Hi, we keep hearing from podcasters, streamers and teachers who start with a laptop, buy a mixer a year later and then have to replace their microphone. I want one desk microphone on its own stand that serves both. It takes a micro-USB cable to a computer, and a three-pin XLR cable (IEC 61076-2-103) to any mixer, even one that supplies no power. On USB it lives off the port's 5 V and draws under 150 mA. It has a 3.5 mm headphone socket. People mute and change levels on air, and nobody should hear them do it. They speak straight into the end from a hand's width away. Sound from behind should be at least 10 dB down at 1 kHz, and desk thumps should be kept out from 100 Hz up.

The stand gets a 150 mm circle of desk at most. Height adjusts by at least 90 mm, and fully raised it must stay standing on a 15° slope. Pressing straight down on it with 30 N mustn't make it sink, and whatever locks the height must survive a strong hand, say 1 N·m. People will carry it by the microphone, even with the height left loose, and it mustn't come apart. Plugs get shoved and yanked with 40 N, and pulled down with 20 N.

Many buyers will move it to a boom arm later. So it needs the usual 5/8"-27 thread, and what goes on the arm must stay under 700 g. It may hang upside down there, with its controls still on top, and should aim 45° up or down either way. We plan 100,000 a year at a shop price near $100, so it has to leave the factory for about $30. The whole thing should weigh under 2.5 kg.

## Design

## What the brief turns into

- **Two outputs, one needing no power.** The pick-up must make its own voltage.
- **Two homes.** The part that moves to the arm is limited to 700 g, while the part that stays on the desk must be heavy.
- **Turning over.** Upside down with the controls on top means a half turn in the mount, plus 45° beyond each end.
- **Rough hands.** The loads are 30 N down the post, 1 N·m on the height lock, 40 N on a plug, and the stand's own weight when it is carried.

## Choices that fix the layout

| Question | Taken | Set aside, and why |
|---|---|---|
| Pick-up | moving coil | A condenser capsule needs a supply, so it is dead on a mixer without one |
| Mount | U-shaped yoke, two pivots | The neck of a ball joint under the body blocks the half turn |
| Height lock | screw pressing from the side | A twist collet drags the round column with it and takes a second hand |
| Base | cast iron, 130 across | Solid plastic at the full 150 weighs about 0.28 kg and tips near 11°. Iron at 150 brings the whole to about 2.7 kg |
| Housing | zinc, 1.6 wall | Plastic needs a conductive coat and metal inserts at the pivots. A 3 mm zinc wall adds over 100 g and breaks 700 g |
| Controls | touch strip | Switches click, and the click travels through the housing |

## Voice in, room out

The coil is 17 mm outside and 16.6 inside. It hangs in a 0.8 mm gap between a 16 mm pole piece and a ring bored 17.6, with 0.3 mm free on each side. Each seat that centres it has 0.1 mm of play on the diameter. Four such fits lie between coil and pole piece, so the worst offset is 4 × 0.05 = 0.2 mm. The 0.1 mm left must also take the coil's runout on its film, still to be specified.

Sound also reaches the diaphragm's back, through six slots beside the magnet cup. Felt over the slots, felt round the magnet, vents in the cup and a felt washer delay it, so that sound from the rear cancels. A screw squeezes the washer to set the resistance. Foam over a perforated grille slows the breath.

Apart from its two thin wires, the cartridge touches the chassis only through 1 mm webs in two rubber rings. Their stiffness is estimated at 3 to 6 N/mm. With 55 g, √(k/m)/2π gives 37 to 53 Hz, so isolation along the axis begins near 75 Hz. Across it the webs are stiffer; that is still to be worked out.

## Keeping plug forces off the solder

The XLR body and the headphone jack are fixed to the rear panel. Two lugs on the panel butt against the chassis rails and are screwed to them, and its skirt sits in the housing with 0.3 mm of play. A push goes into the rails. A pull goes through the lug screws, and the housing's lip stands 0.2 mm behind the panel. The board is screwed down last, so that its joints stay unstrained. The USB socket is the exception: the board alone holds it, so its plug does load the solder.

## Turning over in the yoke

The body's centre of mass lies about 15 mm behind the pivots, so friction has only about 0.06 N·m to hold at rest. A plug pulled down with 20 N adds 20 × 0.075 = 1.5 N·m; the knobs' grip must be worked out for that. Each side stacks a knob, a nylon washer, the yoke arm, a second nylon washer, a brass washer and a wave washer. The wave washer keeps a light drag when the knob is slack.

The strap's floor lies 82.7 mm below the pivot and the foam's nose reaches 77.2. The nose's 17 mm radius clears the strap's bends by about 2 mm as drawn, so the nose swings through. The squarer rear end stops on the strap at 70° nose up, and again 321.5° further round.

## Height that neither sinks nor comes apart

The inner tube is 5/8" stock, so the stand's top carries the same thread as an arm. An M6 bolt turns in a trapped square nut and presses a curved pad on the tube. At 1 N·m the thrust is 1/(0.2 × 0.006) ≈ 830 N. With two rubbing faces at 0.15 friction, that holds about 250 N. Holding 30 N, and the 7 N that the column and microphone weigh, takes about 123 N of thrust, or 0.15 N·m.

Travel is 107.5 mm. The stem's collar lands on the clamp collar at the bottom. At the top, a 16.7 mm glide on the tube's foot meets a shoulder with a 16.15 opening, so a loose column stays in while the glide's 0.45 mm snap bead holds.

## Standing on 15°

Raised, the pivot is 441 mm above the desk, and the whole 2.22 kg has its centre about 140 mm up. Five feet on a 55 mm radius put the tipping line at 55 × cos 36° = 44.5 mm. The microphone's own centre, 15 mm from its pivots, can shift the whole by 3 mm toward that line. The stand then tips at atan(41.5/140) ≈ 16.5°.

## Pieces and how they are made

At 100,000 a year, tools pay for themselves. The cost aim settles the magnet cup: turning it from bar would make nearly half the steel into chips, so it is cold formed.

| Pieces | Material | Process and what it asks |
|---|---|---|
| Base | cast iron | sand cast, bored, tapped, powder coated; thick web, fillets |
| Housing, chassis, rear panel | zinc | pressure die cast; thin walls, draft, cored screw holes |
| Yoke strap | steel DC01 | stamped and bent from one thickness |
| Stem, tubes | steel S235 | turned and threaded from bar and tube |
| Tilt knobs | free-cutting steel | turned, knurled |
| Magnet cup, pole piece | steel C10C | cold headed; no undercuts |
| Pole ring; spacer, pressure plates | steel DC01; brass | stamped |
| Grille; resonator cap | steel DC01; brass | drawn, then pierced |
| Clamp collar, pad | PA6-GF30 | moulded |
| Clamp knob | PA6 | moulded over its bolt |
| Glide, cartridge shell, resistance ring, touch lens | HDPE, ABS, PBT-GF30, PC | moulded; even walls, draft |
| Shock rings | natural rubber | pressed in a mould |
| Felts; windscreen | felt; open-cell foam | die cut; cut from the block |
| Two boards | FR4 | etched, parts reflowed |

Bought: diaphragm with coil, magnet, sockets, feet, screws, nuts, washers, grommet and terminal pins.

## Putting it together

1. Bond the magnet and poles into the cup and magnetise them. Add the felt washer, ring, diaphragm and cap. Solder the leads, fit the entry felts, set the tuning screw and bond on the shell.
2. Hang the cartridge in the chassis. Lay in the board with its sockets, screw on the rear panel, then screw down the board.
3. Slide the chassis into the housing from the front. Three unevenly spaced screws hold it and the grille. Add the touch strip and foam.
4. Stake the stem to the strap. With the body in its nest, grease the inner washers into the bosses, bring the yoke over and fit the knobs.
5. Screw the outer tube into the base, pass the column through the clamp collar, press the collar onto the outer tube, and screw on the microphone.

## Check against the brief

| Target | Verdict |
|---|---|
| Micro-USB, XLR, 3.5 mm sockets | met, bought parts |
| XLR without power | coil needs no supply and reaches the plug through the main board; to be tested |
| 5 V, under 150 mA | estimated 90 mA; to be tested |
| Silent controls | to be tested; firmware still to be written. On XLR alone the strip has no power: open, ask the client if the mixer's mute will do |
| Speech into the end | diaphragm faces the nose; breath noise at a hand's width to be tested |
| 10 dB down behind | estimates run from 11 to 24 dB; to be tested |
| Thumps out from 100 Hz | estimated from 75 Hz along the axis, not yet worked out across it; to be tested |
| 150 mm circle | met, 130 |
| 90 mm of height | met, 107.5 |
| 15° slope, raised | met by calculation, about 16.5° at worst |
| 30 N without sinking | met by calculation, at 0.15 N·m when freshly tightened; creep of the nylon to be tested |
| Lock survives 1 N·m | to be tested |
| Carried with the height loose | to be tested; the press fit of the clamp collar and the glide's bead are in the path |
| Plug forces | to be tested; the tilt knobs' grip against 20 N down is still to be worked out; the USB socket is held by its solder alone, and needs tabs through the board if that fails |
| 5/8"-27 | met, 9 mm of thread |
| Under 700 g on the arm | met, 611 g |
| Upside down, ±45° | met, at least 70° each way |
| Under 2.5 kg | met, 2.22 kg |
| $30 | not costed; served by the cold-formed cup, one-piece strap and sand-cast base |

Two weak spots remain. At 1 N·m the bolt's 4.8 mm tip puts about 46 MPa on the plastic pad, and hard tightening may damage it; it needs a steel disc under the tip. The tilt knobs may also need tightening again after the body is turned, because they turn with it and rub on the yoke's arms; their studs need a nylon locking patch.

design.py (build123d, millimetres) builds the pieces and their assembly, and ends with product, the parts list, where each made piece names the folder of its shop programs. Its other words: bodies: what moves as one, the first standing still; joins: how the copies of a body hold; joints: a tree, each at 0 in the pose drawn; after: joints that move first; holds_by: the pair that keeps a setting, or hand, or load; stops: copies that meet at the end of a range; cables: drawn only; order: each copy with the way it comes from, and how far; show: about six seconds of the product at work; comes_out: pulls right out; carries: the load of its use; yearly: how many are made in a year; spec: the ratings, loads, sizes and flows of such a product. Part 1 of 2:

FILE: design.py
"""Dynamic USB/XLR microphone in a yoke, on a telescoping desk stand."""
import math

from build123d import *


# Base and tubes
FOOT_D, FOOT_H, FOOT_CIRCLE, FEET = 12, 3, 55, 5
BASE_D, BASE_RIM, BASE_H, BASE_LAND = 130, 11, 26, 27
HUB_D, HUB_Z, SOCKET_PITCH = 34, 6, 1  # tapped M20 x 1 and faced from below
HOLLOW_D, HOLLOW_H, HOLLOW_EDGE = 92, 8, 3  # the underside slopes, so that the web thickens toward the hub that feeds the rim
LEAD_D, LEAD_L = 20.5, 2  # leads the tube in, and hides the end of its bare thread
LOCK_NUT_D, LOCK_NUT_T = 32, 6  # DIN 981 KM4
OUTER_D, OUTER_L = 20, 178
OUTER_WALL, OUTER_Z, OUTER_THREAD, OUTER_CHAMFER = 1.5, 3, 25.5, 0.7
TAPER_D, TAPER_L, TAPER_GRIP = 19.6, 20, 0.08  # 1:50 seat of the clamp collar
MOUNT_D, MOUNT_PITCH, MOUNT_DRILL, MOUNT_DEPTH = 15.875, 25.4 / 27, 14.95, 10.5  # 5/8"-27 microphone stand thread
INNER_WALL, INNER_L, INNER_PILOT, PILOT_L = 1.5, 140, 14.6, 3  # 5/8" tube
GLIDE_D, GLIDE_HEAD, GLIDE_PLUG, BEAD_AT, BEAD = 16.7, 10, 12, 8, 0.45
GROOVE_D, GROOVE_W = 13.9, 3  # for the glide's bead

# Height clamp
COLLAR_D, COLLAR_L, COLLAR_TAPER, COLLAR_SOCKET, COLLAR_BORE, FLUTES = 25, 43, 4, 21, 16.15, 8
BLOCK_W, BLOCK_FACE, CLAMP_YAW = 16, 17.5, 17
BLOCK_FOOT, CORE_Z, CORE_BACK = 19, 38, 12.2  # the block is cored out under the stem's collar
BOLT_Z, BOLT_D, BOLT_L = 29.5, 6, 20
NUT_W, NUT_T, NUT_SEAT = 10, 3.2, 13.4  # DIN 562 M6
PAD_BACK, PAD_LUG = 10, 1.2  # the lug hooks in above the nut, and the tube keeps it there
KNOB_D, KNOB_L, KNOB_BACK, KNOB_DISH, SCALLOPS, KNOB_TURNED = 27, 12, 5.5, 17.5, 4, 49

# Yoke
STEM_D, STEM_L, STEM_COLLAR_D, STEM_COLLAR_L, STEM_FILLET = 16, 45, 25.4, 12, 0.8
STEM_BORE, STEM_BORE_L, DRILL_POINT = 13, 41, 118
SPIGOT_D, SPIGOT_HEAD, STAKE_DISH = 7, 8.4, 0.4  # knurled against turning in the strap; drawn plain
STRAP_T, STRAP_W, STRAP_SPAN, STRAP_H = 3, 17, 71, 82.7
KINK, KINK_R, KINK_FLAT, BOW_R = 20, 3, 3.2, 34
STUD_D, STUD_L, STUD_PITCH, STUD_HOLE = 5, 12, 0.8, 5.3  # M5
WASHER_D, WASHER_T, BRASS_T = 12, 0.5, 1
BRASS_SUNK, WAVE_D, WAVE_T, WAVE_H = 0.3, 10, 0.15, 0.7  # in the boss's stepped recess; the wave washer at its working height
TILT_KNOB_D, TILT_KNOB_L, TILT_KNOB_CONE, KNURLS = 21, 6.1, 2, 48

# Body: z runs from the pivot to the rear, y is up
TILT, TILT_STOPS = 5, (-70, 251.5)  # nose down from level; at the stops the body meets the yoke
BODY_D, REAR_D, REAR_Z, MOUTH_Z, WALL = 66.5, 53.6, 76.4, -14, 1.6
LIP_D, LIP_Z = 46.4, 74.8
BOSS_D, BOSS_FOOT_D, BOSS_X, BOSS_INSIDE = 14.2, 22, STRAP_SPAN / 2 - WASHER_T - BRASS_T + BRASS_SUNK, 26.8
SEAT_Z, BULKHEAD_D, BULKHEAD_T, SCREW_CIRCLE = -5, 62, 1.5, 28.6
SCREW_ANGLES = (35, 145, 270)  # uneven, so that the works fit one way only
SMALL_PILOT, SMALL_HOLE, LARGE_PILOT, LARGE_HOLE = 1.95, 2.6, 2, 3  # for tapping screws 2.2 in zinc and 2.5 in plastic
LENS_Z, LENS_W, LENS_L, LENS_SUNK = 36, 24, 50, 0.9
TOUCH_W, TOUCH_L, TOUCH_T, TOUCH_Y, TOUCH_SLOPE = 18, 44, 1, 28.1, 4.4
PANEL_D, PANEL_T, PANEL_Z = 49.8, 1, 73.6
SKIRT_L, REGISTER_D = 2, 50.1  # the panel's rim, and its seat in the housing
LUG_W, LUG_T, LUG_DRAFT, LUG_SCREW_Z, GUSSET_T, GUSSET_Y = 5.2, 1.6, 0.8, 66, 1.3, 16.5  # the panel's lugs, screwed to the rails
XLR_Y, XLR_D, XLR_HOLE, XLR_SCREWS = 6.4, 21.8, 22, 9.9
XLR_TAILS, XLR_TAIL_HOLE = 20, 1.4
XLR_BORE, XLR_PIN_D, XLR_PIN_CIRCLE = 15.9, 2.4, 4.06  # IEC 61076-2-103
JACK_X, JACK_Y, JACK_NOSE, JACK_HOLE, JACK_BORE = -13.5, -10.9, 6, 6.5, 3.6  # 3.5 mm stereo plug
JACK_TAGS = ((4.6, 3), (4.6, 10), (-4.6, 11))  # sleeve, ring and tip, across and behind the panel
USB_X, USB_H, USB_WINDOW = 15.2, 2.5, (9, 3.6)
USB_L, USB_OUT = 6, 1.8  # its length, and its mouth beyond the board
BOARD_W, BOARD_L, BOARD_T, BOARD_Y = 44, 72, 1.6, -6.8  # its back; the parts hang below
RAIL_X, RAIL_Y, RAIL_END, POST_D, POSTS_Z = 18, -1.3, 62, 4.6, (6, 53)
MOUNT_BORE, MOUNT_TUBE_L = 20, 9
RING_HUB_D, RING_HUB_L, RING_SQUEEZE, RING_WEB, RING_RIM, RING_FLANGE = 10.6, 3.3, 0.3, 1, 1.3, 1.5
WIRE_HOLE_Y, WIRE_HOLE_D, GROMMET_D, GROMMET_F, GROMMET_BORE = 17.2, 5, 8, 1.5, 3
COIL_PLUG, TOUCH_PLUG = (-9, 65), (2, 65)  # on the main board, across and from its socket edge
KEYS_Y, KEYS_PLUG_Y = (-18, -11, -4.5, 2, 9), 17  # on the touch board: mute, the slider's three fields, mode
BAR_LEDS, BAR_PITCH, LED_X, LED_HOLE = 5, 4, -5.4, 2  # the level bar beside the slider

# Head: z runs from the pivot to the front
FRONT_Z, FOAM_Z, FOAM_D, FOAM_TAPER, FOAM_NOSE = 77.2, 10, 62, 2.5, 17
FOAM_BORE, FOAM_LEAD = 40, 2.5  # stretched by a tenth on the grille
GRILLE_D, GRILLE_L, GRILLE_T, GRILLE_HOLE = 44, 57, 0.5, 5
GRILLE_ROWS, GRILLE_ROUND = range(12, 50, 7), 18
SHELL_L, SHELL_WALL, SHELL_STEM, SHELL_LAP = 20, 1.5, 8, 2.5
CUP_D, CUP_BORE, CUP_FLOOR, VENT_D, VENT_CIRCLE, VENT_COUNT = 25, 20.4, 4, 2.2, 8.7, 6
MAGNET_D, MAGNET_L, POLE_D, POLE_L, POLE_RING_D, POLE_T, GAP = 15, 5, 16, 3, 21.6, 1.5, 0.8
SPACER_D, SPACER_T, SPACER_CORNER, CENTRING = 21, 1, 4.7, 0.1  # CENTRING: the play of each seat that centres the coil
COIL_T, COIL_L, COIL_DROP, DOME_H = 0.2, 1.8, 0.4, 2.2
FILM_D, FILM_T, FILM_REBATE = 31.2, 0.02, 0.5  # polyester
RING_D, RING_L, RING_LIP, PIN_CIRCLE, PIN_D, PIN_L, PIN_SUNK = 33, 5.5, 0.9, 15, 1, 8, 3
SLIT_W, SLIT_T, SLITS = 5, 1.05, 6  # rear sound entries; the mass of their air offsets the felt before the chamber
CAP_T, CAP_L, CAP_LAP, CAP_HOLE = 0.4, 7, 3.5, 3
FELT_D, FELT_BORE, FELT_T, FELT_SET, PLATE_T, PLATE_HOLE, TUNING_D = 22, 5, 2.5, 2.2, 0.8, 3.2, 3  # dense felt, 200 kPa s/m2
FILLING_D, FILLING_BORE, FILLING_T = 20.8, 14.6, 3  # open felt, 30 kPa s/m2, squeezed between cup and magnet
ENTRY_D, ENTRY_BORE, ENTRY_T, ENTRY_ARC = 32, 24.6, 2, 170  # open felt over the rear sound entries, for the cardioid's delay

# Worked out
COLLAR_Z = OUTER_Z + OUTER_L - COLLAR_SOCKET
STEM_Z = COLLAR_Z + COLLAR_L
INNER_Z = STEM_Z + MOUNT_DEPTH - INNER_L
STROKE = OUTER_Z + OUTER_L - INNER_Z
PIVOT_Z = STEM_Z + STEM_L + STRAP_T + STRAP_H
INNER_BORE = MOUNT_D - 2 * INNER_WALL
BOW_RUN = BOW_R * (1 - math.sin(math.radians(KINK)))
STRAP_FLAT = STRAP_SPAN / 2 - BOW_RUN - KINK_FLAT * math.cos(math.radians(KINK)) - KINK_R * math.sin(math.radians(KINK))
STRAP_ARM = STRAP_H - (BOW_R - KINK_R) * math.cos(math.radians(KINK)) - KINK_R - KINK_FLAT * math.sin(math.radians(KINK))
BOLT_HEAD_Y = PAD_BACK + BOLT_L
BRASS_X = BOSS_X - BRASS_SUNK
WAVE_X = BRASS_X - WAVE_H
GRILLE_Z = BULKHEAD_T - SEAT_Z
FOAM_L, FOAM_DEPTH = FRONT_Z - FOAM_Z, GRILLE_Z + GRILLE_L - FOAM_Z
SHELL_Z = MOUNT_TUBE_L - SEAT_Z + RING_HUB_L - RING_SQUEEZE
SHELL_STEM_L = MOUNT_TUBE_L + 2 * (RING_HUB_L - RING_SQUEEZE)
CUP_Z = SHELL_Z + SHELL_L - SHELL_LAP
POLE_Z = CUP_Z + CUP_FLOOR + MAGNET_L
FILM_Z = POLE_Z + POLE_L + RING_LIP
COIL_R = (POLE_D + GAP) / 2
BOARD_END = PANEL_Z - 0.2
USB_Y = BOARD_Y - BOARD_T - USB_H / 2
LENS_POCKET, LENS_WINDOW = (LENS_W + 0.3, LENS_L + 0.9), (TOUCH_W + 1.2, TOUCH_L + 1)
CAP_BORE, CUP_SEAT = RING_D + 0.24, CUP_D + 0.24
BOARD_HOLES = [(x, BOARD_END - z) for x in (-RAIL_X, RAIL_X) for z in POSTS_Z]
LUG_SCREWS = [(x, LUG_SCREW_Z) for x in (-RAIL_X, RAIL_X)]
LUG_SLOPE = math.tan(math.radians(LUG_DRAFT))
LUG_TOP = RAIL_Y + LUG_T + (LUG_SCREW_Z - RAIL_END) * LUG_SLOPE
LEDS_Y = [KEYS_Y[0], *[KEYS_Y[2] + BAR_PITCH * (k - (BAR_LEDS - 1) / 2) for k in range(BAR_LEDS)], KEYS_Y[-1]]
REAR_SCREWS = [(-XLR_SCREWS, XLR_Y + XLR_SCREWS), (XLR_SCREWS, XLR_Y - XLR_SCREWS)]
XLR_PINS = [(-XLR_PIN_CIRCLE, 0), (XLR_PIN_CIRCLE, 0), (0, -XLR_PIN_CIRCLE)]
LOW, HIGH = (Align.CENTER, Align.CENTER, Align.MIN), (Align.CENTER, Align.CENTER, Align.MAX)


def polar(radius, angle):
    return radius * math.cos(math.radians(angle)), radius * math.sin(math.radians(angle))


CHASSIS_SCREWS = [polar(SCREW_CIRCLE, angle) for angle in SCREW_ANGLES]
VENTS = [polar(VENT_CIRCLE, 360 / VENT_COUNT * k) for k in range(VENT_COUNT)]
GRILLE_FRONT = [(0, 0), *[polar(6.5, 60 * k) for k in range(6)], *[polar(13, 30 * k + 15) for k in range(12)]]
CAP_HOLES = [(0, 0), *[polar(5.5, 60 * k) for k in range(6)], *[polar(11, 30 * k + 15) for k in range(12)]]


def half_section(*corners):
    """A half section in the XZ plane through corners (r, z), or (r, z, radius) where they are rounded."""
    with BuildSketch(Plane.XZ) as sketch:
        Polygon(*[corner[:2] for corner in corners], align=None)
        for r, z, radius in (corner for corner in corners if len(corner) == 3):
            fillet(sketch.vertices().sort_by_distance((r, z, 0))[0], radius)
    return sketch.sketch


def flat_ring(outside, bore, thickness):
    with BuildPart() as ring:
        Cylinder(outside / 2, thickness, align=LOW)
        if bore:
            Hole(bore / 2)
    return ring.part


# Stand

def make_base(socket=True):
    r, hollow = BASE_D / 2, HOLLOW_D / 2
    with BuildPart() as base:
        revolve(half_section((0, HUB_Z), (HUB_D / 2, HUB_Z), (HUB_D / 2 + 3, HOLLOW_H, 4), (hollow - HOLLOW_EDGE, HOLLOW_EDGE, 4), (hollow, 0, 2),
                             (r - 0.3, 0, 1), (r, BASE_RIM, 1), (BASE_LAND / 2, BASE_H), (0, BASE_H)), Axis.Z)
        if socket:
            with Locations((0, 0, BASE_H)):
                CounterBoreHole(OUTER_D / 2, LEAD_D / 2, LEAD_L)
    return base.part


def make_lock_nut():
    with BuildPart() as nut:
        add(flat_ring(LOCK_NUT_D, OUTER_D, LOCK_NUT_T))
        with PolarLocations(LOCK_NUT_D / 2, 4):
            Box(4, 4, 2 * LOCK_NUT_T, mode=Mode.SUBTRACT)
    return nut.part


def make_outer_tube():
    """A knurl on the taper bites into the collar; it is drawn plain"""
    r, bore = OUTER_D / 2, OUTER_D / 2 - OUTER_WALL
    with BuildPart() as tube:
        revolve(half_section((bore, 0), (r - OUTER_CHAMFER, 0), (r, OUTER_CHAMFER), (r, OUTER_L - TAPER_L),
                             (TAPER_D / 2, OUTER_L), (bore, OUTER_L)), Axis.Z)
    return tube.part


def make_inner_tube():
    r, bore, pilot = MOUNT_D / 2, INNER_BORE / 2, INNER_PILOT / 2
    with BuildPart() as tube:
        revolve(half_section((bore, 0), (r, 0), (r, INNER_L - PILOT_L), (pilot, INNER_L - PILOT_L + r - pilot),
                             (pilot, INNER_L), (bore, INNER_L)), Axis.Z)
        with Locations((0, 0, BEAD_AT)):
            Cylinder(GROOVE_D / 2, GROOVE_W, align=LOW, mode=Mode.SUBTRACT)
    return tube.part


def make_glide():
    r, plug = GLIDE_D / 2, INNER_BORE / 2 - 0.05
    with BuildPart() as glide:
        revolve(half_section((r - 1.9, -GLIDE_HEAD), (r - 0.1, -GLIDE_HEAD, 0.5), (r, 0), (plug, 0), (plug, BEAD_AT + 0.25),
                             (plug + BEAD, BEAD_AT + 0.25), (plug + BEAD, BEAD_AT + 1), (plug - 0.4, GLIDE_PLUG),
                             (plug - 1.6, GLIDE_PLUG), (plug - 1.45, -2, 0.8), (r - 2.05, -3, 0.8)), Axis.Z)
    return glide.part


def nut_slot():
    """The way of the square nut into the collar, from the far side of its block; its round ends spread the bolt's thrust"""
    width = NUT_T + 0.2
    with BuildPart() as slot:
        with BuildSketch(Plane.YZ.offset(-NUT_W / 2 - 0.1)), Locations((width / 2 - NUT_SEAT, BOLT_Z + PAD_LUG / 3)):
            SlotCenterToCenter(NUT_W + 0.4, width, rotation=90)
        extrude(amount=COLLAR_D + NUT_W, taper=-0.55)
    return slot.part


def make_clamp_collar():
    r, widest, floor = COLLAR_D / 2, COLLAR_L - COLLAR_TAPER, BOLT_Z - NUT_W / 2
    with BuildPart() as collar:
        revolve(half_section((0, 0), (r - 1.4, 0), (r - 0.35, COLLAR_TAPER), (r, widest), (r - 0.9, COLLAR_L), (0, COLLAR_L)), Axis.Z)
        with PolarLocations(r + 5.8, FLUTES, 180 / FLUTES), Locations((0, 0, -1)):
            Cone(6.8, 6.2, COLLAR_L + 2, align=LOW, mode=Mode.SUBTRACT)
        for height, draft in ((BLOCK_FOOT - widest, 0.7), (COLLAR_TAPER - 1, 2)):  # the block, below and above the parting
            with BuildSketch(Plane.XY.offset(widest)), Locations((0, -BLOCK_FACE / 2)):
                RectangleRounded(BLOCK_W, BLOCK_FACE, 0.8)
            extrude(amount=height, taper=draft)
        revolve(half_section((0, 0), (OUTER_D / 2 + 0.5, 0), ((OUTER_D - TAPER_GRIP) / 2, COLLAR_SOCKET - TAPER_L),
                             ((TAPER_D - TAPER_GRIP) / 2, COLLAR_SOCKET), (COLLAR_BORE / 2, COLLAR_SOCKET),
                             (COLLAR_BORE / 2 + 0.2, COLLAR_L), (0, COLLAR_L)), Axis.Z, mode=Mode.SUBTRACT)
        for z, width, back in ((floor, NUT_W + 0.1, PAD_BACK + 0.2), (CORE_Z, NUT_W - 2, CORE_BACK)):  # pocket for the pad
            with BuildSketch(Plane.XY.offset(z)):
                Rectangle(width, back, align=(Align.CENTER, Align.MAX))
            extrude(amount=COLLAR_L - z, taper=-0.55, mode=Mode.SUBTRACT)
        add(nut_slot(), mode=Mode.SUBTRACT)
        with BuildSketch(Plane.XZ), Locations((0, BOLT_Z)):
            Circle(BOLT_D / 2 + 0.3)
        extrude(amount=BLOCK_FACE, mode=Mode.SUBTRACT)
    return collar.part


def make_pressure_pad():
    """z runs from the tube's axis toward the bolt, y is up."""
    top = NUT_W / 2 + PAD_LUG + 0.2
    with BuildPart() as pad:
        with BuildSketch(Plane.XY.offset(PAD_BACK)), Locations((0, top)):
            RectangleRounded(NUT_W - 0.2, top + NUT_W / 2 - 0.1, 0.5, align=(Align.CENTER, Align.MAX))
        extrude(amount=-PAD_BACK / 3, taper=1)
        Cylinder(MOUNT_D / 2, 2 * NUT_W, rotation=(90, 0, 0), mode=Mode.SUBTRACT)
        with Locations((0, top, PAD_BACK)):
            Box(NUT_W - 2, PAD_LUG, PAD_LUG, align=(Align.CENTER, Align.MAX, Align.MIN))
    return pad.part


def make_square_nut():
    with BuildPart() as nut:
        Box(NUT_W, NUT_W, NUT_T, align=LOW)
        Hole(BOLT_D / 2)
    return nut.part


def make_clamp_bolt():
    with BuildPart() as bolt:
        with BuildSketch():
            RegularPolygon(5, 6, major_radius=False)
        extrude(amount=4)
        Cylinder(BOLT_D / 2, BOLT_L, align=HIGH)
        chamfer(bolt.edges().sort_by(Axis.Z)[0], 0.6)
    return bolt.part


def make_clamp_knob():
    """The origin lies under the head of the bolt that it is moulded over."""
    r, face = KNOB_D / 2, KNOB_L - KNOB_BACK
    with BuildPart() as knob:
        revolve(half_section((0, -9), (5.4, -9), (5.6, -2, 0.8), (7.6, -2), (7.8, face - 2.6, 0.6), (r - 3.6, face - 2.6, 0.6),
                             (r - 3.2, -KNOB_BACK), (r, -KNOB_BACK), (r - 0.7, face, 2.2), (KNOB_DISH / 2, face),
                             (KNOB_DISH / 2 - 0.4, face - 0.5), (0, face - 0.5)), Axis.Z)
        with PolarLocations(r + 8.5, SCALLOPS, 180 / SCALLOPS), Locations((0, 0, -KNOB_BACK)):
            Cone(9, 10.3, KNOB_L, align=LOW, mode=Mode.SUBTRACT)
        for angle in (-20, -12, -4, 4, 12, 20):  # grip grooves between the scallops
            with PolarLocations(r, SCALLOPS, angle), Locations(Pos(0, 0, -KNOB_BACK - 0.1) * Rot(0, -3.2, 0)):
                Cylinder(0.45, KNOB_L + 1, align=LOW, mode=Mode.SUBTRACT)
        add(make_clamp_bolt(), mode=Mode.SUBTRACT)
    return knob.part


def make_foot():
    with BuildPart() as foot:
        revolve(half_section((0, 0), (FOOT_D / 2, 0), (FOOT_D / 2 - 0.6, -FOOT_H, 0.6), (0, -FOOT_H)), Axis.Z)
    return foot.part


# Yoke

def stem_outline(staked=True):
    """The stem's outside from its mouth to its spigot, as staked or as turned."""
    r, collar, spigot, top = STEM_D / 2, STEM_COLLAR_D / 2, SPIGOT_D / 2, STEM_L + STRAP_T
    flare = SPIGOT_HEAD / 2 - spigot
    tail = top + flare ** 2 * (spigot + flare / 3) / spigot ** 2 - STAKE_DISH / 3  # fills the countersink
    head = [(spigot, top - flare), (SPIGOT_HEAD / 2, top), (spigot, top), (0, top - STAKE_DISH)] if staked else [(spigot, tail), (0, tail)]
    return [(collar - 0.6, 0), (collar, 0.6), (collar, STEM_COLLAR_L - 0.6), (collar - 0.6, STEM_COLLAR_L),
            (r, STEM_COLLAR_L, STEM_FILLET), (r, STEM_L), (spigot, STEM_L), *head]


def make_stem(staked=True):
    with BuildPart() as stem:
        point = STEM_BORE / 2 / math.tan(math.radians(DRILL_POINT / 2))
        revolve(half_section((0, STEM_BORE_L), (STEM_BORE / 2, STEM_BORE_L - point), (STEM_BORE / 2, 0), *stem_outline(staked)), Axis.Z)
        Hole(MOUNT_D / 2, MOUNT_DEPTH - PILOT_L / 2)  # 5/8"-27
        Hole(MOUNT_DRILL / 2, MOUNT_DEPTH)
    return stem.part


def make_yoke_strap():
    with BuildPart() as strap:
        with BuildSketch(Plane.XZ):
            with BuildLine():
                flat = Line((0, STRAP_T / 2), (STRAP_FLAT, STRAP_T / 2))
                kink = JernArc(flat @ 1, flat % 1, KINK_R + STRAP_T / 2, KINK)
                slope = PolarLine(kink @ 1, KINK_FLAT, KINK)
                bow = JernArc(slope @ 1, slope % 1, BOW_R + STRAP_T / 2, 90 - KINK)
                PolarLine(bow @ 1, STRAP_ARM + STRAP_W / 2, 90)
            trace(line_width=STRAP_T)
            mirror(about=Plane.YZ)
        extrude(amount=STRAP_W / 2, both=True)
        with BuildSketch(Plane.YZ), Locations((0, STRAP_T + STRAP_H)):  # round ends and pivot holes
            Rectangle(STRAP_W + 2, STRAP_W, align=(Align.CENTER, Align.MIN))
            Circle(STRAP_W / 2, mode=Mode.SUBTRACT)
            Circle(STUD_HOLE / 2)
        extrude(amount=STRAP_SPAN, both=True, mode=Mode.SUBTRACT)
        with Locations((0, 0, STRAP_T)):
            CounterSinkHole(SPIGOT_D / 2, SPIGOT_HEAD / 2, STRAP_T, 90)
    return strap.part

def tilt_knob_outline():
    r = TILT_KNOB_D / 2
    return [(STUD_D / 2 - 0.6, -STUD_L), (STUD_D / 2, 0.6 - STUD_L), (STUD_D / 2, 0), (WASHER_D / 2, 0),
            (r, TILT_KNOB_CONE), (r, TILT_KNOB_L - 0.6), (r - 0.8, TILT_KNOB_L)]


def make_tilt_knob():
    with BuildPart() as knob:
        revolve(half_section((0, -STUD_L), *tilt_knob_outline(), (0, TILT_KNOB_L)), Axis.Z)
        for hand in (-30, 30):  # diamond knurl
            with PolarLocations(TILT_KNOB_D / 2, KNURLS), Locations(Pos(0, 0, (TILT_KNOB_CONE + TILT_KNOB_L - 0.6) / 2) * Rot(hand, 0, 45)):
                Box(0.4, 0.4, 5, mode=Mode.SUBTRACT)
    return knob.part


def make_washer():
    return flat_ring(WASHER_D, STUD_HOLE, WASHER_T)


def make_brass_washer():
    return flat_ring(WASHER_D, STUD_HOLE, BRASS_T)


def make_wave_washer():
    rise = (WAVE_H - WAVE_T) / 2
    rims = [Edge.make_spline([(*polar(d / 2, angle), rise + polar(rise, 3 * angle)[0]) for angle in range(0, 360, 10)], periodic=True)
            for d in (STUD_HOLE, WAVE_D)]
    with BuildPart() as washer:
        extrude(Face.make_surface_from_curves(*rims), amount=WAVE_T, dir=(0, 0, 1))
    return washer.part


# Body

def barrel(inset=0, end=REAR_Z):
    """The solid within the body's skin, or within a surface that lies deeper by inset."""
    with BuildPart() as solid:
        with BuildSketch(Plane.XZ):
            with BuildLine():
                side = TangentArc((BODY_D / 2 - inset, MOUTH_Z), (REAR_D / 2 - inset, REAR_Z), tangent=polar(1, 91))
                Polyline(side @ 1, (0, REAR_Z), (0, MOUTH_Z), side @ 0)
            make_face()
        revolve(axis=Axis.Z)
        if end < REAR_Z:
            split(bisect_by=Plane.XY.offset(end), keep=Keep.BOTTOM)
    return solid.part


def housing_room():
    with BuildPart() as room:
        add(barrel(WALL, end=LIP_Z))
        with BuildSketch(Plane.XY.offset(SEAT_Z)):  # ribs for the chassis screws
            with Locations(*[Rot(0, 0, angle) * Pos(SCREW_CIRCLE + 3, 0) for angle in SCREW_ANGLES]):
                SlotCenterToCenter(6, POST_D)
        extrude(amount=LIP_Z - SEAT_Z, taper=-0.55, mode=Mode.SUBTRACT)
        seat = REGISTER_D / 2  # round the panel's skirt, with a lead-in
        revolve(half_section((seat, LIP_Z), (seat + 0.05, PANEL_Z - SKIRT_L), (seat + 2, PANEL_Z - SKIRT_L - 5), (seat + 2, LIP_Z)),
                Axis.Z, mode=Mode.SUBTRACT)
        for side in (Rot(0, 0, 0), Rot(0, 0, 180)):  # ribs behind the pivot bosses
            with BuildSketch(Plane(side * Plane.YZ.offset(BOSS_INSIDE).location * Rot(-0.7, 0, 0))):
                with BuildLine():
                    nose = CenterArc((0, 0), 4.5, 180, 180)
                    Polyline(nose @ 1, (5.3, LIP_Z), (-5.3, LIP_Z), nose @ 0)
                make_face()
            extrude(amount=BOSS_X - BOSS_INSIDE, mode=Mode.SUBTRACT)
    return room.part


def lens_prism(width, length):
    with BuildPart() as prism:
        with BuildSketch(Plane.XZ), Locations((0, LENS_Z)):
            RectangleRounded(width, length, (width - TOUCH_W) / 2 + 2)
        extrude(amount=-BODY_D)
    return prism.part


def make_housing(tapped=True):
    with BuildPart() as housing:
        add(barrel())
        fillet(housing.edges().sort_by(Axis.Z)[-1], 0.8)
        for side in (Plane.YZ, -Plane.YZ):
            with Locations(side.offset(BOSS_X)):
                Cone(BOSS_FOOT_D / 2, BOSS_D / 2, 3.4, align=HIGH)
                Cylinder(WASHER_D / 2 + 0.15, BRASS_SUNK, align=HIGH, mode=Mode.SUBTRACT)
                Cylinder(WAVE_D / 2 + 0.2, BOSS_X - WAVE_X, align=HIGH, mode=Mode.SUBTRACT)
        add(housing_room(), mode=Mode.SUBTRACT)
        revolve(half_section((0, LIP_Z - 1), (LIP_D / 2, LIP_Z - 1), (LIP_D / 2, REAR_Z - 0.8), (REAR_D / 2 - 1.2, REAR_Z), (0, REAR_Z)),
                Axis.Z, mode=Mode.SUBTRACT)
        add(lens_prism(*LENS_POCKET) - barrel(LENS_SUNK), mode=Mode.SUBTRACT)
        add(lens_prism(*LENS_WINDOW), mode=Mode.SUBTRACT)
        if tapped:
            Cylinder(STUD_D / 2, 2 * BOSS_X, rotation=(0, 90, 0), mode=Mode.SUBTRACT)
        with Locations(*[(x, y, SEAT_Z) for x, y in CHASSIS_SCREWS]):
            Cone(SMALL_PILOT / 2 + 0.05, SMALL_PILOT / 2 - 0.05, 5.2, align=LOW, mode=Mode.SUBTRACT)
    return housing.part


def panel_lugs():
    """The rear panel's two lugs with their gussets; z = 0 is the panel's back"""
    reach = PANEL_Z - RAIL_END
    with BuildPart() as lugs:
        with BuildSketch(Plane.XY.offset(-reach)), Locations((RAIL_X - GUSSET_T / 2, RAIL_Y + LUG_T / 2)):
            Rectangle(LUG_W + GUSSET_T, LUG_T)
        extrude(amount=reach, taper=-LUG_DRAFT)
        for z, top in ((0, GUSSET_Y), (-reach, RAIL_Y + LUG_T + 0.5)):
            with BuildSketch(Plane.XY.offset(z)), Locations((RAIL_X - (LUG_W + GUSSET_T) / 2, RAIL_Y + LUG_T / 2)):
                Rectangle(GUSSET_T + 2 * (z + reach) * LUG_SLOPE, top - RAIL_Y - LUG_T / 2, align=(Align.CENTER, Align.MIN))
        loft()
        mirror(about=Plane.YZ)
    return lugs.part


def make_chassis():
    """A bulkhead for the cartridge, and two rails for the main board and the rear panel"""
    front, under = SEAT_Z - BULKHEAD_T, BOARD_Y + 0.6
    with BuildPart() as chassis:
        bore, nose = MOUNT_BORE / 2, SEAT_Z - MOUNT_TUBE_L
        revolve(half_section((bore, SEAT_Z), (BULKHEAD_D / 2, SEAT_Z), (BULKHEAD_D / 2 - 0.05, front), (bore + 2, front, 1),
                             (bore + 1.8, nose), (bore + 0.3, nose)), Axis.Z)
        split(bisect_by=Plane.XZ.offset(0.5 - BULKHEAD_D / 2))  # a flat for the gate
        for x in (-RAIL_X, RAIL_X):
            for z, width, height in ((SEAT_Z, 3.8, 6.5), (RAIL_END, 2.5, 4)):
                with BuildSketch(Plane.XY.offset(z)), Locations((x, RAIL_Y + height / 2)):
                    Rectangle(width, height)
            loft()
        with BuildSketch(Plane.XZ.offset(-BOARD_Y)):  # posts for the board; the front ones are tied to the bulkhead
            for x in (-RAIL_X, RAIL_X):
                with Locations(*[(x, z) for z in POSTS_Z]):
                    Circle(POST_D / 2)
                with Locations((x, POSTS_Z[0])):
                    Rectangle(POST_D, POSTS_Z[0] - SEAT_Z + 0.5, align=(Align.CENTER, Align.MAX))
        extrude(amount=BOARD_Y - RAIL_Y, taper=-1.5)
        with BuildSketch(Plane.XZ.offset(-under)):  # seats for the panel's lugs, tied to the rear posts
            with Locations(*LUG_SCREWS):
                Circle(POST_D / 2)
                Rectangle(POST_D / 2, LUG_SCREW_Z - POSTS_Z[1], align=(Align.CENTER, Align.MAX))
        extrude(amount=under - RAIL_Y, taper=-1.5)
        add(Pos(0, 0, PANEL_Z) * panel_lugs(), mode=Mode.SUBTRACT)
        for y, places, depth in ((BOARD_Y, [(x, z) for x in (-RAIL_X, RAIL_X) for z in POSTS_Z], 5.4), (under, LUG_SCREWS, RAIL_Y - under)):
            with Locations(*[Plane.XZ.offset(-y).location * Pos(x, z) for x, z in places]):
                Cone(SMALL_PILOT / 2 - 0.04, SMALL_PILOT / 2 + 0.06, depth, align=HIGH, mode=Mode.SUBTRACT)
        with Locations(*CHASSIS_SCREWS):
            Hole(SMALL_HOLE / 2)
        with Locations((0, WIRE_HOLE_Y)):
            Hole(WIRE_HOLE_D / 2)
    return chassis.part


def make_rear_panel():
    """Carries the sockets' loads: its lugs butt on the rails and are screwed to them, and its skirt sits in the housing."""
    r = PANEL_D / 2
    with BuildPart() as panel:
        revolve(half_section((0, 0), (r - 1, 0, 0.4), (r - 0.95, -SKIRT_L), (r, -SKIRT_L), (r - 0.05, PANEL_T, 0.3), (0, PANEL_T)), Axis.Z)
        add(panel_lugs())
        with Locations(*[Pos(x, RAIL_Y, z - PANEL_Z) * Rot(90, 0, 0) for x, z in LUG_SCREWS]):
            Cylinder(SMALL_HOLE / 2, 3 * LUG_T, mode=Mode.SUBTRACT)
        with BuildSketch():
            with Locations((0, XLR_Y)):
                Circle(XLR_HOLE / 2)
            with Locations(*REAR_SCREWS):
                Circle(LARGE_HOLE / 2)
            with Locations((JACK_X, JACK_Y)):
                Circle(JACK_HOLE / 2)
            with Locations((USB_X, USB_Y)):
                SlotOverall(*USB_WINDOW)
        extrude(amount=PANEL_T, mode=Mode.SUBTRACT)
    return panel.part


TOUCH_FACE = Pos(0, TOUCH_Y, LENS_Z) * Rot(90 + TOUCH_SLOPE, 0, 0)  # under the lens; z points into the housing, y to the rear


def make_touch_lens():
    """Lies in a pocket on top of the housing"""
    with BuildPart() as lens:
        add(barrel(-0.2) - barrel(LENS_SUNK))
        add(lens_prism(TOUCH_W, TOUCH_L) & barrel(LENS_SUNK / 2))
        add(lens_prism(LENS_W, LENS_L), mode=Mode.INTERSECT)
        with Locations(TOUCH_FACE):
            Box(TOUCH_W + 0.01, 2 * LENS_L, BODY_D, align=LOW, mode=Mode.SUBTRACT)
    return lens.part


def make_touch_board():
    with BuildPart() as board:
        with BuildSketch():
            RectangleRounded(TOUCH_W, TOUCH_L, 2)
            with Locations(*[(LED_X, -y) for y in LEDS_Y]):
                Circle(LED_HOLE / 2, mode=Mode.SUBTRACT)
        extrude(amount=TOUCH_T)
    return board.part


def make_main_board():
    """The origin is the middle of the socket edge; y runs to the rear."""
    with BuildPart() as board:
        with BuildSketch():
            RectangleRounded(BOARD_W, BOARD_L, 1, align=(Align.CENTER, Align.MAX))
            with Locations(*[(x, -y) for x, y in BOARD_HOLES]):
                Circle(SMALL_HOLE / 2, mode=Mode.SUBTRACT)
            with Locations(*[(x, PANEL_Z - XLR_TAILS - BOARD_END) for x, _ in XLR_PINS]):
                Circle(XLR_TAIL_HOLE / 2, mode=Mode.SUBTRACT)
        extrude(amount=BOARD_T)
    return board.part


def make_xlr_contacts():
    with BuildPart() as contacts:
        for x, y in XLR_PINS:
            with Locations((x, y, -XLR_TAILS - 0.6)):
                pin = Cylinder(XLR_PIN_D / 2, XLR_TAILS + 0.6, align=LOW)
            with Locations(Pos(x, y, -XLR_TAILS) * Rot(90, 0, 0)):
                Cylinder(0.55, y + XLR_Y - BOARD_Y + BOARD_T + 1, align=LOW)
        fillet(contacts.edges().filter_by(GeomType.CIRCLE).group_by(Axis.Z)[-1], 1.1)
    return contacts.part


def make_xlr_body():
    """The origin is the middle of the flange's face."""
    with BuildPart() as body:
        Box(25, 25, 10, align=HIGH)
        Box(14, XLR_Y - BOARD_Y, 17, align=(Align.CENTER, Align.MAX, Align.MAX))  # foot on the board
        Cylinder(9.5, XLR_TAILS + 2, align=HIGH)
        Cylinder(XLR_D / 2, 2.5, align=LOW)
        with Locations((0, 0, 2.5)):
            CounterSinkHole(XLR_BORE / 2, XLR_BORE / 2 + 0.4, 19, 90)
            with Locations(Rot(0, 0, 45) * Pos(XLR_BORE / 2, 0)):  # slot of the shell contact
                Box(1.6, 2.4, 12, align=HIGH, mode=Mode.SUBTRACT)
        with Locations(*[(x, y - XLR_Y) for x, y in REAR_SCREWS]):
            Cylinder(LARGE_PILOT / 2, 10, align=HIGH, mode=Mode.SUBTRACT)
        add(make_xlr_contacts(), mode=Mode.SUBTRACT)
    return body.part


def make_jack():
    with BuildPart() as jack:
        Box(8, 2 * (BOARD_Y - BOARD_T - JACK_Y), 13, align=HIGH)
        with Locations(*[(x, BOARD_Y - BOARD_T - JACK_Y - 0.15, -z) for x, z in JACK_TAGS]):
            Box(1.8, 0.3, 1.5)
        Cylinder(JACK_NOSE / 2, 3.4, align=LOW)
        with Locations((0, 0, 3.4)):
            CounterSinkHole(JACK_BORE / 2, JACK_BORE / 2 + 0.4, 15, 90)
    return jack.part


def make_jack_nut():
    with BuildPart() as nut:
        revolve(half_section((JACK_NOSE / 2, 0), (4.6, 0), (4.6, 2, 0.7), (JACK_NOSE / 2, 2)), Axis.Z)
        with Locations((0, 0, 2)):
            Box(10, 1, 1.6, mode=Mode.SUBTRACT)
    return nut.part


def make_usb_shell():
    """Micro-B: a mouth of 6.9 x 1.85, narrow side to the board."""
    with BuildPart() as shell:
        for width, height, depth, mode in ((7.5, USB_H, USB_L, Mode.ADD), (6.9, 1.85, USB_L - 0.3, Mode.SUBTRACT)):
            with BuildSketch() as mouth:
                Rectangle(width, height)
                chamfer(mouth.vertices().group_by(Axis.Y)[-1], 0.42 * height)
                fillet(mouth.vertices().group_by(Axis.Y)[0], 0.2 * height)
            extrude(amount=-depth, mode=mode)
    return shell.part


def make_usb_tongue():
    with BuildPart() as tongue, Locations((0, -0.3, -0.8)):
        Box(5, 0.6, USB_L - 1.1, align=HIGH)
    return tongue.part


def pan_screw(d, length, head_d, head_h, point):
    """A pan head screw with a cross recess; the origin lies under its head."""
    with BuildPart() as screw:
        revolve(half_section((0, -length), (d / 2 - 0.45 * point, -length), (d / 2, point - length), (d / 2, 0), (head_d / 2, 0),
                             (head_d / 2, head_h, 0.6 * head_h), (0, head_h)), Axis.Z)
        for angle in (0, 90):
            with BuildSketch(Plane.XZ.rotated((0, 0, angle))):
                Polygon((-0.28 * head_d, head_h), (0, 0.2 * head_h), (0.28 * head_d, head_h), align=None)
            extrude(amount=0.06 * head_d, both=True, mode=Mode.SUBTRACT)
    return screw.part


def make_grommet():
    with BuildPart() as grommet:
        with Locations((0, 0, GROMMET_F / 2), (0, 0, -BULKHEAD_T - GROMMET_F / 2)):
            Cylinder(GROMMET_D / 2, GROMMET_F)
        fillet(grommet.edges(), 0.4 * GROMMET_F)
        Cylinder(WIRE_HOLE_D / 2, BULKHEAD_T, align=HIGH)
        Hole(GROMMET_BORE / 2)
        fillet(grommet.edges().filter_by(GeomType.CIRCLE).filter_by(lambda edge: abs(edge.radius - GROMMET_BORE / 2) < 0.01), 0.2 * GROMMET_F)
    return grommet.part



def make_shock_ring():
    """The cartridge's hub hangs in the rim by a thin web; the flange is its buffer."""
    bore, hub, r, inside = SHELL_STEM / 2 - 0.1, RING_HUB_D / 2, MOUNT_BORE / 2 + 0.35, MOUNT_BORE / 2 - RING_RIM
    middle, sleeve, flange = -MOUNT_TUBE_L / 2, -3, MOUNT_BORE / 2 + 1.8
    with BuildPart() as ring:
        revolve(half_section((bore, middle), (hub, middle), (hub, 0, 0.5), (inside, 0, 0.5), (inside, sleeve), (r, sleeve, 0.6), (r, 0),
                             (flange, 0), (flange, RING_FLANGE, 0.5), (inside, RING_FLANGE), (inside, RING_WEB, 0.4), (hub, RING_WEB, 0.5),
                             (hub, RING_HUB_L), (bore, RING_HUB_L)), Axis.Z)
    return ring.part


def make_cartridge_shell():
    seat, stem, shoulder = CUP_SEAT / 2, SHELL_STEM / 2, SHELL_L - SHELL_LAP
    with BuildPart() as shell:
        revolve(half_section((0, 9 - SHELL_STEM_L), (LARGE_PILOT / 2 - 0.05, 9 - SHELL_STEM_L), (LARGE_PILOT / 2 + 0.05, -SHELL_STEM_L),
                             (stem - 0.15, -SHELL_STEM_L), (stem, 0, 0.5), (seat + SHELL_WALL - 0.4, 0, 2), (seat + SHELL_WALL - 0.1, SHELL_L),
                             (seat, SHELL_L), (seat, shoulder, 0.3), (seat - 0.6, shoulder), (seat - 0.8, SHELL_WALL + 0.3, 0.8),
                             (2, SHELL_WALL + 0.3, 0.8), (1.9, -3.5, 0.8), (0, -3.5)), Axis.Z)
    return shell.part


def cup_outline():
    """Its mouth has two seats, for the spacer and for the pole ring."""
    step, spacer, ring = CUP_FLOOR + MAGNET_L, (SPACER_D + CENTRING) / 2, (POLE_RING_D + CENTRING) / 2
    top = step + POLE_L
    return [(0, 0), (CUP_D / 2 - 0.4, 0), (CUP_D / 2, 0.4), (CUP_D / 2, top), (ring, top), (ring, top - POLE_T), (spacer, top - POLE_T),
            (spacer, step), (CUP_BORE / 2, step), (CUP_BORE / 2, CUP_FLOOR + 0.3), (CUP_BORE / 2 - 0.3, CUP_FLOOR), (0, CUP_FLOOR)]


def make_magnet_cup():
    with BuildPart() as cup:
        revolve(half_section(*cup_outline()), Axis.Z)
        Hole(TUNING_D / 2)
        with Locations(*VENTS):
            Hole(VENT_D / 2)
    return cup.part


def make_magnet():
    return flat_ring(MAGNET_D, 0, MAGNET_L)


def pole_outline():
    r, edge = POLE_D / 2, 0.2
    return [(0, 0), (r - edge, 0), (r, edge), (r, POLE_L - edge), (r - edge, POLE_L), (0, POLE_L)]


def make_pole_piece():
    with BuildPart() as pole:
        revolve(half_section(*pole_outline()), Axis.Z)
    return pole.part


def make_pole_spacer():
    """Centres the pole piece in the cup by four flats; the air passes in the corners."""
    with BuildPart() as spacer:
        with BuildSketch():
            Circle(SPACER_D / 2)
            RectangleRounded(POLE_D + CENTRING, POLE_D + CENTRING, SPACER_CORNER, mode=Mode.SUBTRACT)
        extrude(amount=SPACER_T)
    return spacer.part


def make_pole_ring():
    return flat_ring(POLE_RING_D, POLE_D + 2 * GAP, POLE_T)


def make_felt_filling():
    return flat_ring(FILLING_D, FILLING_BORE, FILLING_T)


def make_felt_washer():
    return flat_ring(FELT_D, FELT_BORE, FELT_T)


def make_entry_felt():
    with BuildPart() as felt:
        with BuildSketch(Plane.XZ.rotated((0, 0, 90 - ENTRY_ARC / 2))), Locations((ENTRY_BORE / 2, 0)):
            Rectangle((ENTRY_D - ENTRY_BORE) / 2, ENTRY_T, align=Align.MIN)
        revolve(axis=Axis.Z, revolution_arc=ENTRY_ARC)
    return felt.part


def make_pressure_plate():
    return flat_ring(FELT_D, PLATE_HOLE, PLATE_T)


def make_voice_coil():
    return flat_ring(2 * COIL_R + COIL_T, 2 * COIL_R - COIL_T, COIL_L)


def make_resistance_ring():
    """z = 0 is the floor of the rebate that centres the diaphragm; the cap stops on the flange."""
    r, seat, rebate = RING_D / 2, (CUP_D + CENTRING) / 2, (FILM_D + CENTRING) / 2
    with BuildPart() as ring:
        revolve(half_section((seat - 0.8, 0), (rebate, 0), (rebate, FILM_REBATE), (r - 0.05, FILM_REBATE), (r, -CAP_LAP), (r + 0.7, -CAP_LAP),
                             (r + 0.75, -RING_L), (seat + 0.3, -RING_L), (seat + 0.04, 0.5 - RING_L), (seat, -RING_LIP), (seat - 0.8, -RING_LIP)), Axis.Z)
        with BuildSketch(), PolarLocations(CUP_D / 2, SLITS, 30):  # rear sound entries
            RectangleRounded(2 * SLIT_T, SLIT_W, 0.5)
        extrude(amount=-RING_L, taper=-0.6, mode=Mode.SUBTRACT)
        with PolarLocations(PIN_CIRCLE, 2), Locations((0, 0, -RING_L)):
            Cylinder(PIN_D / 2, PIN_SUNK, align=LOW, mode=Mode.SUBTRACT)
    return ring.part


def make_terminal_pin():
    return flat_ring(PIN_D + 0.09, 0, PIN_L)  # over its knurl


def diaphragm_former():
    """All that lies under the diaphragm: its dome, the coil's seat, the rolled surround and the rim."""
    dome, roll = DOME_H - COIL_DROP, CUP_D / 2 + 1.9
    return half_section((0, dome), (COIL_R / 2, dome, 14), (COIL_R - 0.4, -COIL_DROP, 0.4), (COIL_R + 0.4, -COIL_DROP, 0.4),
                        ((COIL_R + roll) / 2, 1.2, 4), (roll, 0, 1), (RING_D, 0), (RING_D, -8), (0, -8))


def make_diaphragm():
    under = Plane.XZ.to_local_coords(diaphragm_former())
    with BuildPart() as film:
        with BuildSketch(Plane.XZ):
            offset(add(under), FILM_T)
            add(under, mode=Mode.SUBTRACT)
            Rectangle(FILM_D / 2, 2 * DOME_H, align=(Align.MIN, Align.CENTER), mode=Mode.INTERSECT)
        revolve(axis=Axis.Z)
    return film.part


def make_resonator_cap(pierced=True):
    bore = CAP_BORE / 2
    with BuildPart() as cap:
        revolve(half_section((bore, 0), (bore + CAP_T, 0), (bore + CAP_T, CAP_L + CAP_T, 1.5 + CAP_T), (0, CAP_L + CAP_T),
                             (0, CAP_L), (bore, CAP_L, 1.5)), Axis.Z)
        if pierced:
            with Locations(*CAP_HOLES):
                Hole(CAP_HOLE / 2)
    return cap.part

def make_grille(pierced=True):
    r, t = GRILLE_D / 2, GRILLE_T
    with BuildPart() as grille:
        revolve(half_section((BULKHEAD_D / 2, 0), (BULKHEAD_D / 2, t), (r, t, 2.5), (r, GRILLE_L, 5), (0, GRILLE_L),
                             (0, GRILLE_L - t), (r - t, GRILLE_L - t, 5 - t), (r - t, 0, 2.5 + t)), Axis.Z)
        if pierced:
            with Locations(*GRILLE_FRONT):
                Hole(GRILLE_HOLE / 2)
            with Locations(*CHASSIS_SCREWS):
                Hole(SMALL_HOLE / 2)
            with PolarLocations(r, GRILLE_ROUND), Locations(*[(0, 0, z) for z in GRILLE_ROWS]):
                Cylinder(GRILLE_HOLE / 2, 3, rotation=(0, 90, 0), mode=Mode.SUBTRACT)
    return grille.part


def make_windscreen():
    r, bore = FOAM_D / 2, FOAM_BORE / 2
    with BuildPart() as foam:
        revolve(half_section((bore, FOAM_LEAD), (bore + FOAM_LEAD, 0), (r, 0), (r - FOAM_TAPER, FOAM_L, FOAM_NOSE), (0, FOAM_L),
                             (0, FOAM_DEPTH), (bore, FOAM_DEPTH)), Axis.Z)
    return foam.part


# Places
CLAMP = Pos(0, 0, COLLAR_Z) * Rot(0, 0, CLAMP_YAW)
BOLT = CLAMP * Pos(0, 0, BOLT_Z) * Rot(90, 0, 0)
KNOB = BOLT * Pos(0, 0, BOLT_HEAD_Y) * Rot(0, 0, KNOB_TURNED)
SIDES = [Pos(0, 0, PIVOT_Z) * Rot(0, angle, 0) for angle in (-90, 90)]
BODY = Pos(0, 0, PIVOT_Z) * Rot(90 - TILT, 0, 0)
HEAD = BODY * Rot(0, 180, 0)
BOARD = BODY * Pos(0, BOARD_Y, BOARD_END) * Rot(90, 0, 0)
TOUCH = BODY * TOUCH_FACE
PANEL = BODY * Pos(0, 0, PANEL_Z)
FLIP = Rot(180, 0, 0)

if __name__ == "__main__":
    foot, washer, brass_washer, wave_washer, tilt_knob = make_foot(), make_washer(), make_brass_washer(), make_wave_washer(), make_tilt_knob()
    shock_ring, pressure_plate, terminal_pin, entry_felt = make_shock_ring(), make_pressure_plate(), make_terminal_pin(), make_entry_felt()
    small_screw, large_screw = pan_screw(2.2, 6.5, 4.2, 1.8, 1.6), pan_screw(2.5, 8, 4.8, 2.1, 2)
    arm = STRAP_SPAN / 2 + STRAP_T
    assembly = Compound(children=[
        Pos(0, 0, FOOT_H) * make_base(),  # Base-1
        *[Pos(*polar(FOOT_CIRCLE, 90 + 360 / FEET * k), FOOT_H) * foot for k in range(FEET)],  # Foot
        Pos(0, 0, OUTER_Z) * make_outer_tube(),  # Outer tube-1
        Pos(0, 0, FOOT_H + HUB_Z - LOCK_NUT_T) * make_lock_nut(),  # Lock nut-1
        Pos(0, 0, INNER_Z) * make_inner_tube(),  # Inner tube-1
        Pos(0, 0, INNER_Z) * make_glide(),  # Glide-1
        CLAMP * make_clamp_collar(),  # Clamp collar-1
        BOLT * make_pressure_pad(),  # Pressure pad-1
        BOLT * Pos(0, 0, NUT_SEAT - NUT_T) * make_square_nut(),  # Square nut-1
        KNOB * make_clamp_bolt(),  # Clamp bolt-1
        KNOB * make_clamp_knob(),  # Clamp knob-1
        Pos(0, 0, STEM_Z) * make_stem(),  # Stem-1
        Pos(0, 0, STEM_Z + STEM_L) * make_yoke_strap(),  # Yoke strap-1
        *[side * Pos(0, 0, WAVE_X) * wave_washer for side in SIDES],  # Wave washer
        *[side * Pos(0, 0, BRASS_X) * brass_washer for side in SIDES],  # Brass washer
        *[side * Pos(0, 0, x) * washer for x in (BRASS_X + BRASS_T, arm) for side in SIDES],  # Friction washer
        *[side * Pos(0, 0, arm + WASHER_T) * tilt_knob for side in SIDES],  # Tilt knob
        BODY * make_housing(),  # Housing-1
        BODY * make_chassis(),  # Chassis-1
        *[HEAD * Pos(x, y, GRILLE_Z + GRILLE_T) * small_screw for x, y in CHASSIS_SCREWS],  # Chassis screw
        HEAD * Pos(0, WIRE_HOLE_Y, GRILLE_Z) * make_grommet(),  # Grommet-1
        BOARD * make_main_board(),  # Main board-1
        *[BOARD * Pos(x, -y, BOARD_T) * small_screw for x, y in BOARD_HOLES],  # Board screw
        PANEL * make_rear_panel(),  # Rear panel-1
        *[BODY * Pos(x, LUG_TOP, z) * Rot(-90, 0, 0) * small_screw for x, z in LUG_SCREWS],  # Panel screw
        *[PANEL * Pos(x, y, PANEL_T) * Rot(0, 0, 20) * large_screw for x, y in REAR_SCREWS],  # Rear screw
        PANEL * Pos(0, XLR_Y) * make_xlr_body(),  # XLR plug-1
        PANEL * Pos(0, XLR_Y) * make_xlr_contacts(),  # XLR contacts-1
        PANEL * Pos(JACK_X, JACK_Y) * make_jack(),  # Headphone jack-1
        PANEL * Pos(JACK_X, JACK_Y, PANEL_T) * Rot(0, 0, 108) * make_jack_nut(),  # Jack nut-1
        BODY * Pos(USB_X, USB_Y, BOARD_END + USB_OUT) * make_usb_shell(),  # USB socket-1
        BODY * Pos(USB_X, USB_Y, BOARD_END + USB_OUT) * make_usb_tongue(),  # USB tongue-1
        BODY * make_touch_lens(),  # Touch lens-1
        TOUCH * make_touch_board(),  # Touch board-1
        HEAD * Pos(0, 0, MOUNT_TUBE_L - SEAT_Z) * shock_ring,  # Shock ring-1
        BODY * Pos(0, 0, SEAT_Z) * shock_ring,  # Shock ring-2
        HEAD * Pos(0, 0, SHELL_Z) * make_cartridge_shell(),  # Cartridge shell-1
        HEAD * Pos(0, 0, CUP_Z) * make_magnet_cup(),  # Magnet cup-1
        HEAD * Pos(0, 0, CUP_Z + CUP_FLOOR) * make_magnet(),  # Magnet-1
        HEAD * Pos(0, 0, CUP_Z + CUP_FLOOR) * make_felt_filling(),  # Felt filling-1
        HEAD * Pos(0, 0, POLE_Z) * make_pole_piece(),  # Pole piece-1
        HEAD * Pos(0, 0, POLE_Z) * make_pole_spacer(),  # Pole spacer-1
        HEAD * Pos(0, 0, POLE_Z + POLE_L - POLE_T) * make_pole_ring(),  # Pole ring-1
        HEAD * Pos(0, 0, CUP_Z - FELT_T) * make_felt_washer(),  # Felt washer-1
        *[HEAD * Pos(0, 0, z) * FLIP * pressure_plate for z in (CUP_Z - FELT_SET, SHELL_Z - SHELL_STEM_L)],  # Pressure plate
        HEAD * Pos(0, 0, CUP_Z - FELT_SET - PLATE_T) * FLIP * pan_screw(TUNING_D, 6, 5.6, 2.4, 0.4),  # Tuning screw, thread lock-1
        HEAD * Pos(0, 0, SHELL_Z - SHELL_STEM_L - PLATE_T) * FLIP * large_screw,  # Mount screw-1
        HEAD * Pos(0, 0, FILM_Z) * make_resistance_ring(),  # Resistance ring-1
        *[HEAD * Pos(x, 0, FILM_Z - RING_L + PIN_SUNK - PIN_L) * terminal_pin for x in (-PIN_CIRCLE, PIN_CIRCLE)],  # Terminal pin
        *[HEAD * Pos(0, 0, FILM_Z - RING_L - ENTRY_T) * Rot(0, 0, angle) * entry_felt for angle in (0, 180)],  # Entry felt
        HEAD * Pos(0, 0, FILM_Z) * make_diaphragm(),  # Diaphragm-1
        HEAD * Pos(0, 0, FILM_Z - COIL_DROP - COIL_L) * make_voice_coil(),  # Voice coil-1
        HEAD * Pos(0, 0, FILM_Z - CAP_LAP) * make_resonator_cap(),  # Resonator cap-1
        HEAD * Pos(0, 0, GRILLE_Z) * make_grille(),  # Grille-1
        HEAD * Pos(0, 0, FOAM_Z) * make_windscreen(),  # Windscreen-1
    ])


def at(frame, x=0, y=0, z=0):
    return [round(v, 3) for v in (frame * Pos(x, y, z)).position]


def way(frame, x=0, y=0, z=1):
    return [round(v, 5) for v in (frame * Pos(x, y, z)).position - frame.position]


def made(name, material, finish, **more):
    return {name: {"folder": name.lower().replace(" ", "_"), "material": material, "finish": finish, **more}}


def thread(male, d, pitch, start, end):
    return [{"male": male, "d": d, "pitch": pitch, "from": [0, 0, start], "to": [0, 0, end]}]


def put(names, direction=None, travel=20):
    return {"put": names.split(" + "), **({"from": direction, "travel": travel} if direction else {})}


def copies(name, count):
    return [f"{name}-{k + 1}" for k in range(count)]


def all_of(name, count):
    return " + ".join(copies(name, count))


UP, DOWN, LEFT, RIGHT = [0, 0, 1], [0, 0, -1], [-1, 0, 0], [1, 0, 0]
FRONT, REAR, ABOVE, BELOW, OUT = way(HEAD), way(BODY), way(BODY, 0, 1, 0), way(BODY, 0, -1, 0), way(BOLT)
XLR = {"bought": "XLR plug for boards, 3 pins, IEC 61076-2-103"}
USB = {"bought": "micro-USB B socket for boards, long shell 6 mm, 5 V 1.8 A"}
MOVING_COIL = {"bought": "microphone diaphragm with voice coil, polyester film 0.02, 31.2 across, coil 16.6 x 17 x 1.8, 250 ohm"}
PAINT, PLASTIC, STEEL = "#15171b paint", "#17191d plastic", "blackened steel"
pieces = {
    **made("Base", "cast iron", "#20242b paint", threads=thread(False, OUTER_D, SOCKET_PITCH, BASE_H - LEAD_L, HUB_Z)),
    **made("Outer tube", "mild steel S235", PAINT, threads=thread(True, OUTER_D, SOCKET_PITCH, 0, OUTER_THREAD)),
    **made("Inner tube", "mild steel S235", PAINT, threads=thread(True, MOUNT_D, MOUNT_PITCH, INNER_L - PILOT_L, INNER_L - MOUNT_DEPTH - 1.5)),
    **made("Glide", "HDPE", PLASTIC),
    **made("Clamp collar", "PA6-GF30", PLASTIC),
    **made("Pressure pad", "PA6-GF30", PLASTIC),
    **made("Clamp knob", "PA6", PLASTIC),
    **made("Stem", "mild steel S235", PAINT, set=True, threads=thread(False, MOUNT_D, MOUNT_PITCH, 0, MOUNT_DEPTH - PILOT_L / 2)),
    **made("Yoke strap", "steel DC01", PAINT),
    **made("Tilt knob", "free-cutting steel 11SMnPb30", STEEL, threads=thread(True, STUD_D, STUD_PITCH, -STUD_L, -2)),
    **made("Housing", "zinc", PAINT, threads=[{"male": False, "d": STUD_D, "pitch": STUD_PITCH, "from": [s * WAVE_X, 0, 0], "to": [s * BOSS_INSIDE, 0, 0]} for s in (-1, 1)]),
    **made("Chassis", "zinc", "zinc"),
    **made("Rear panel", "zinc", "#0e1014 paint"),
    **made("Main board", "FR4", "black"),
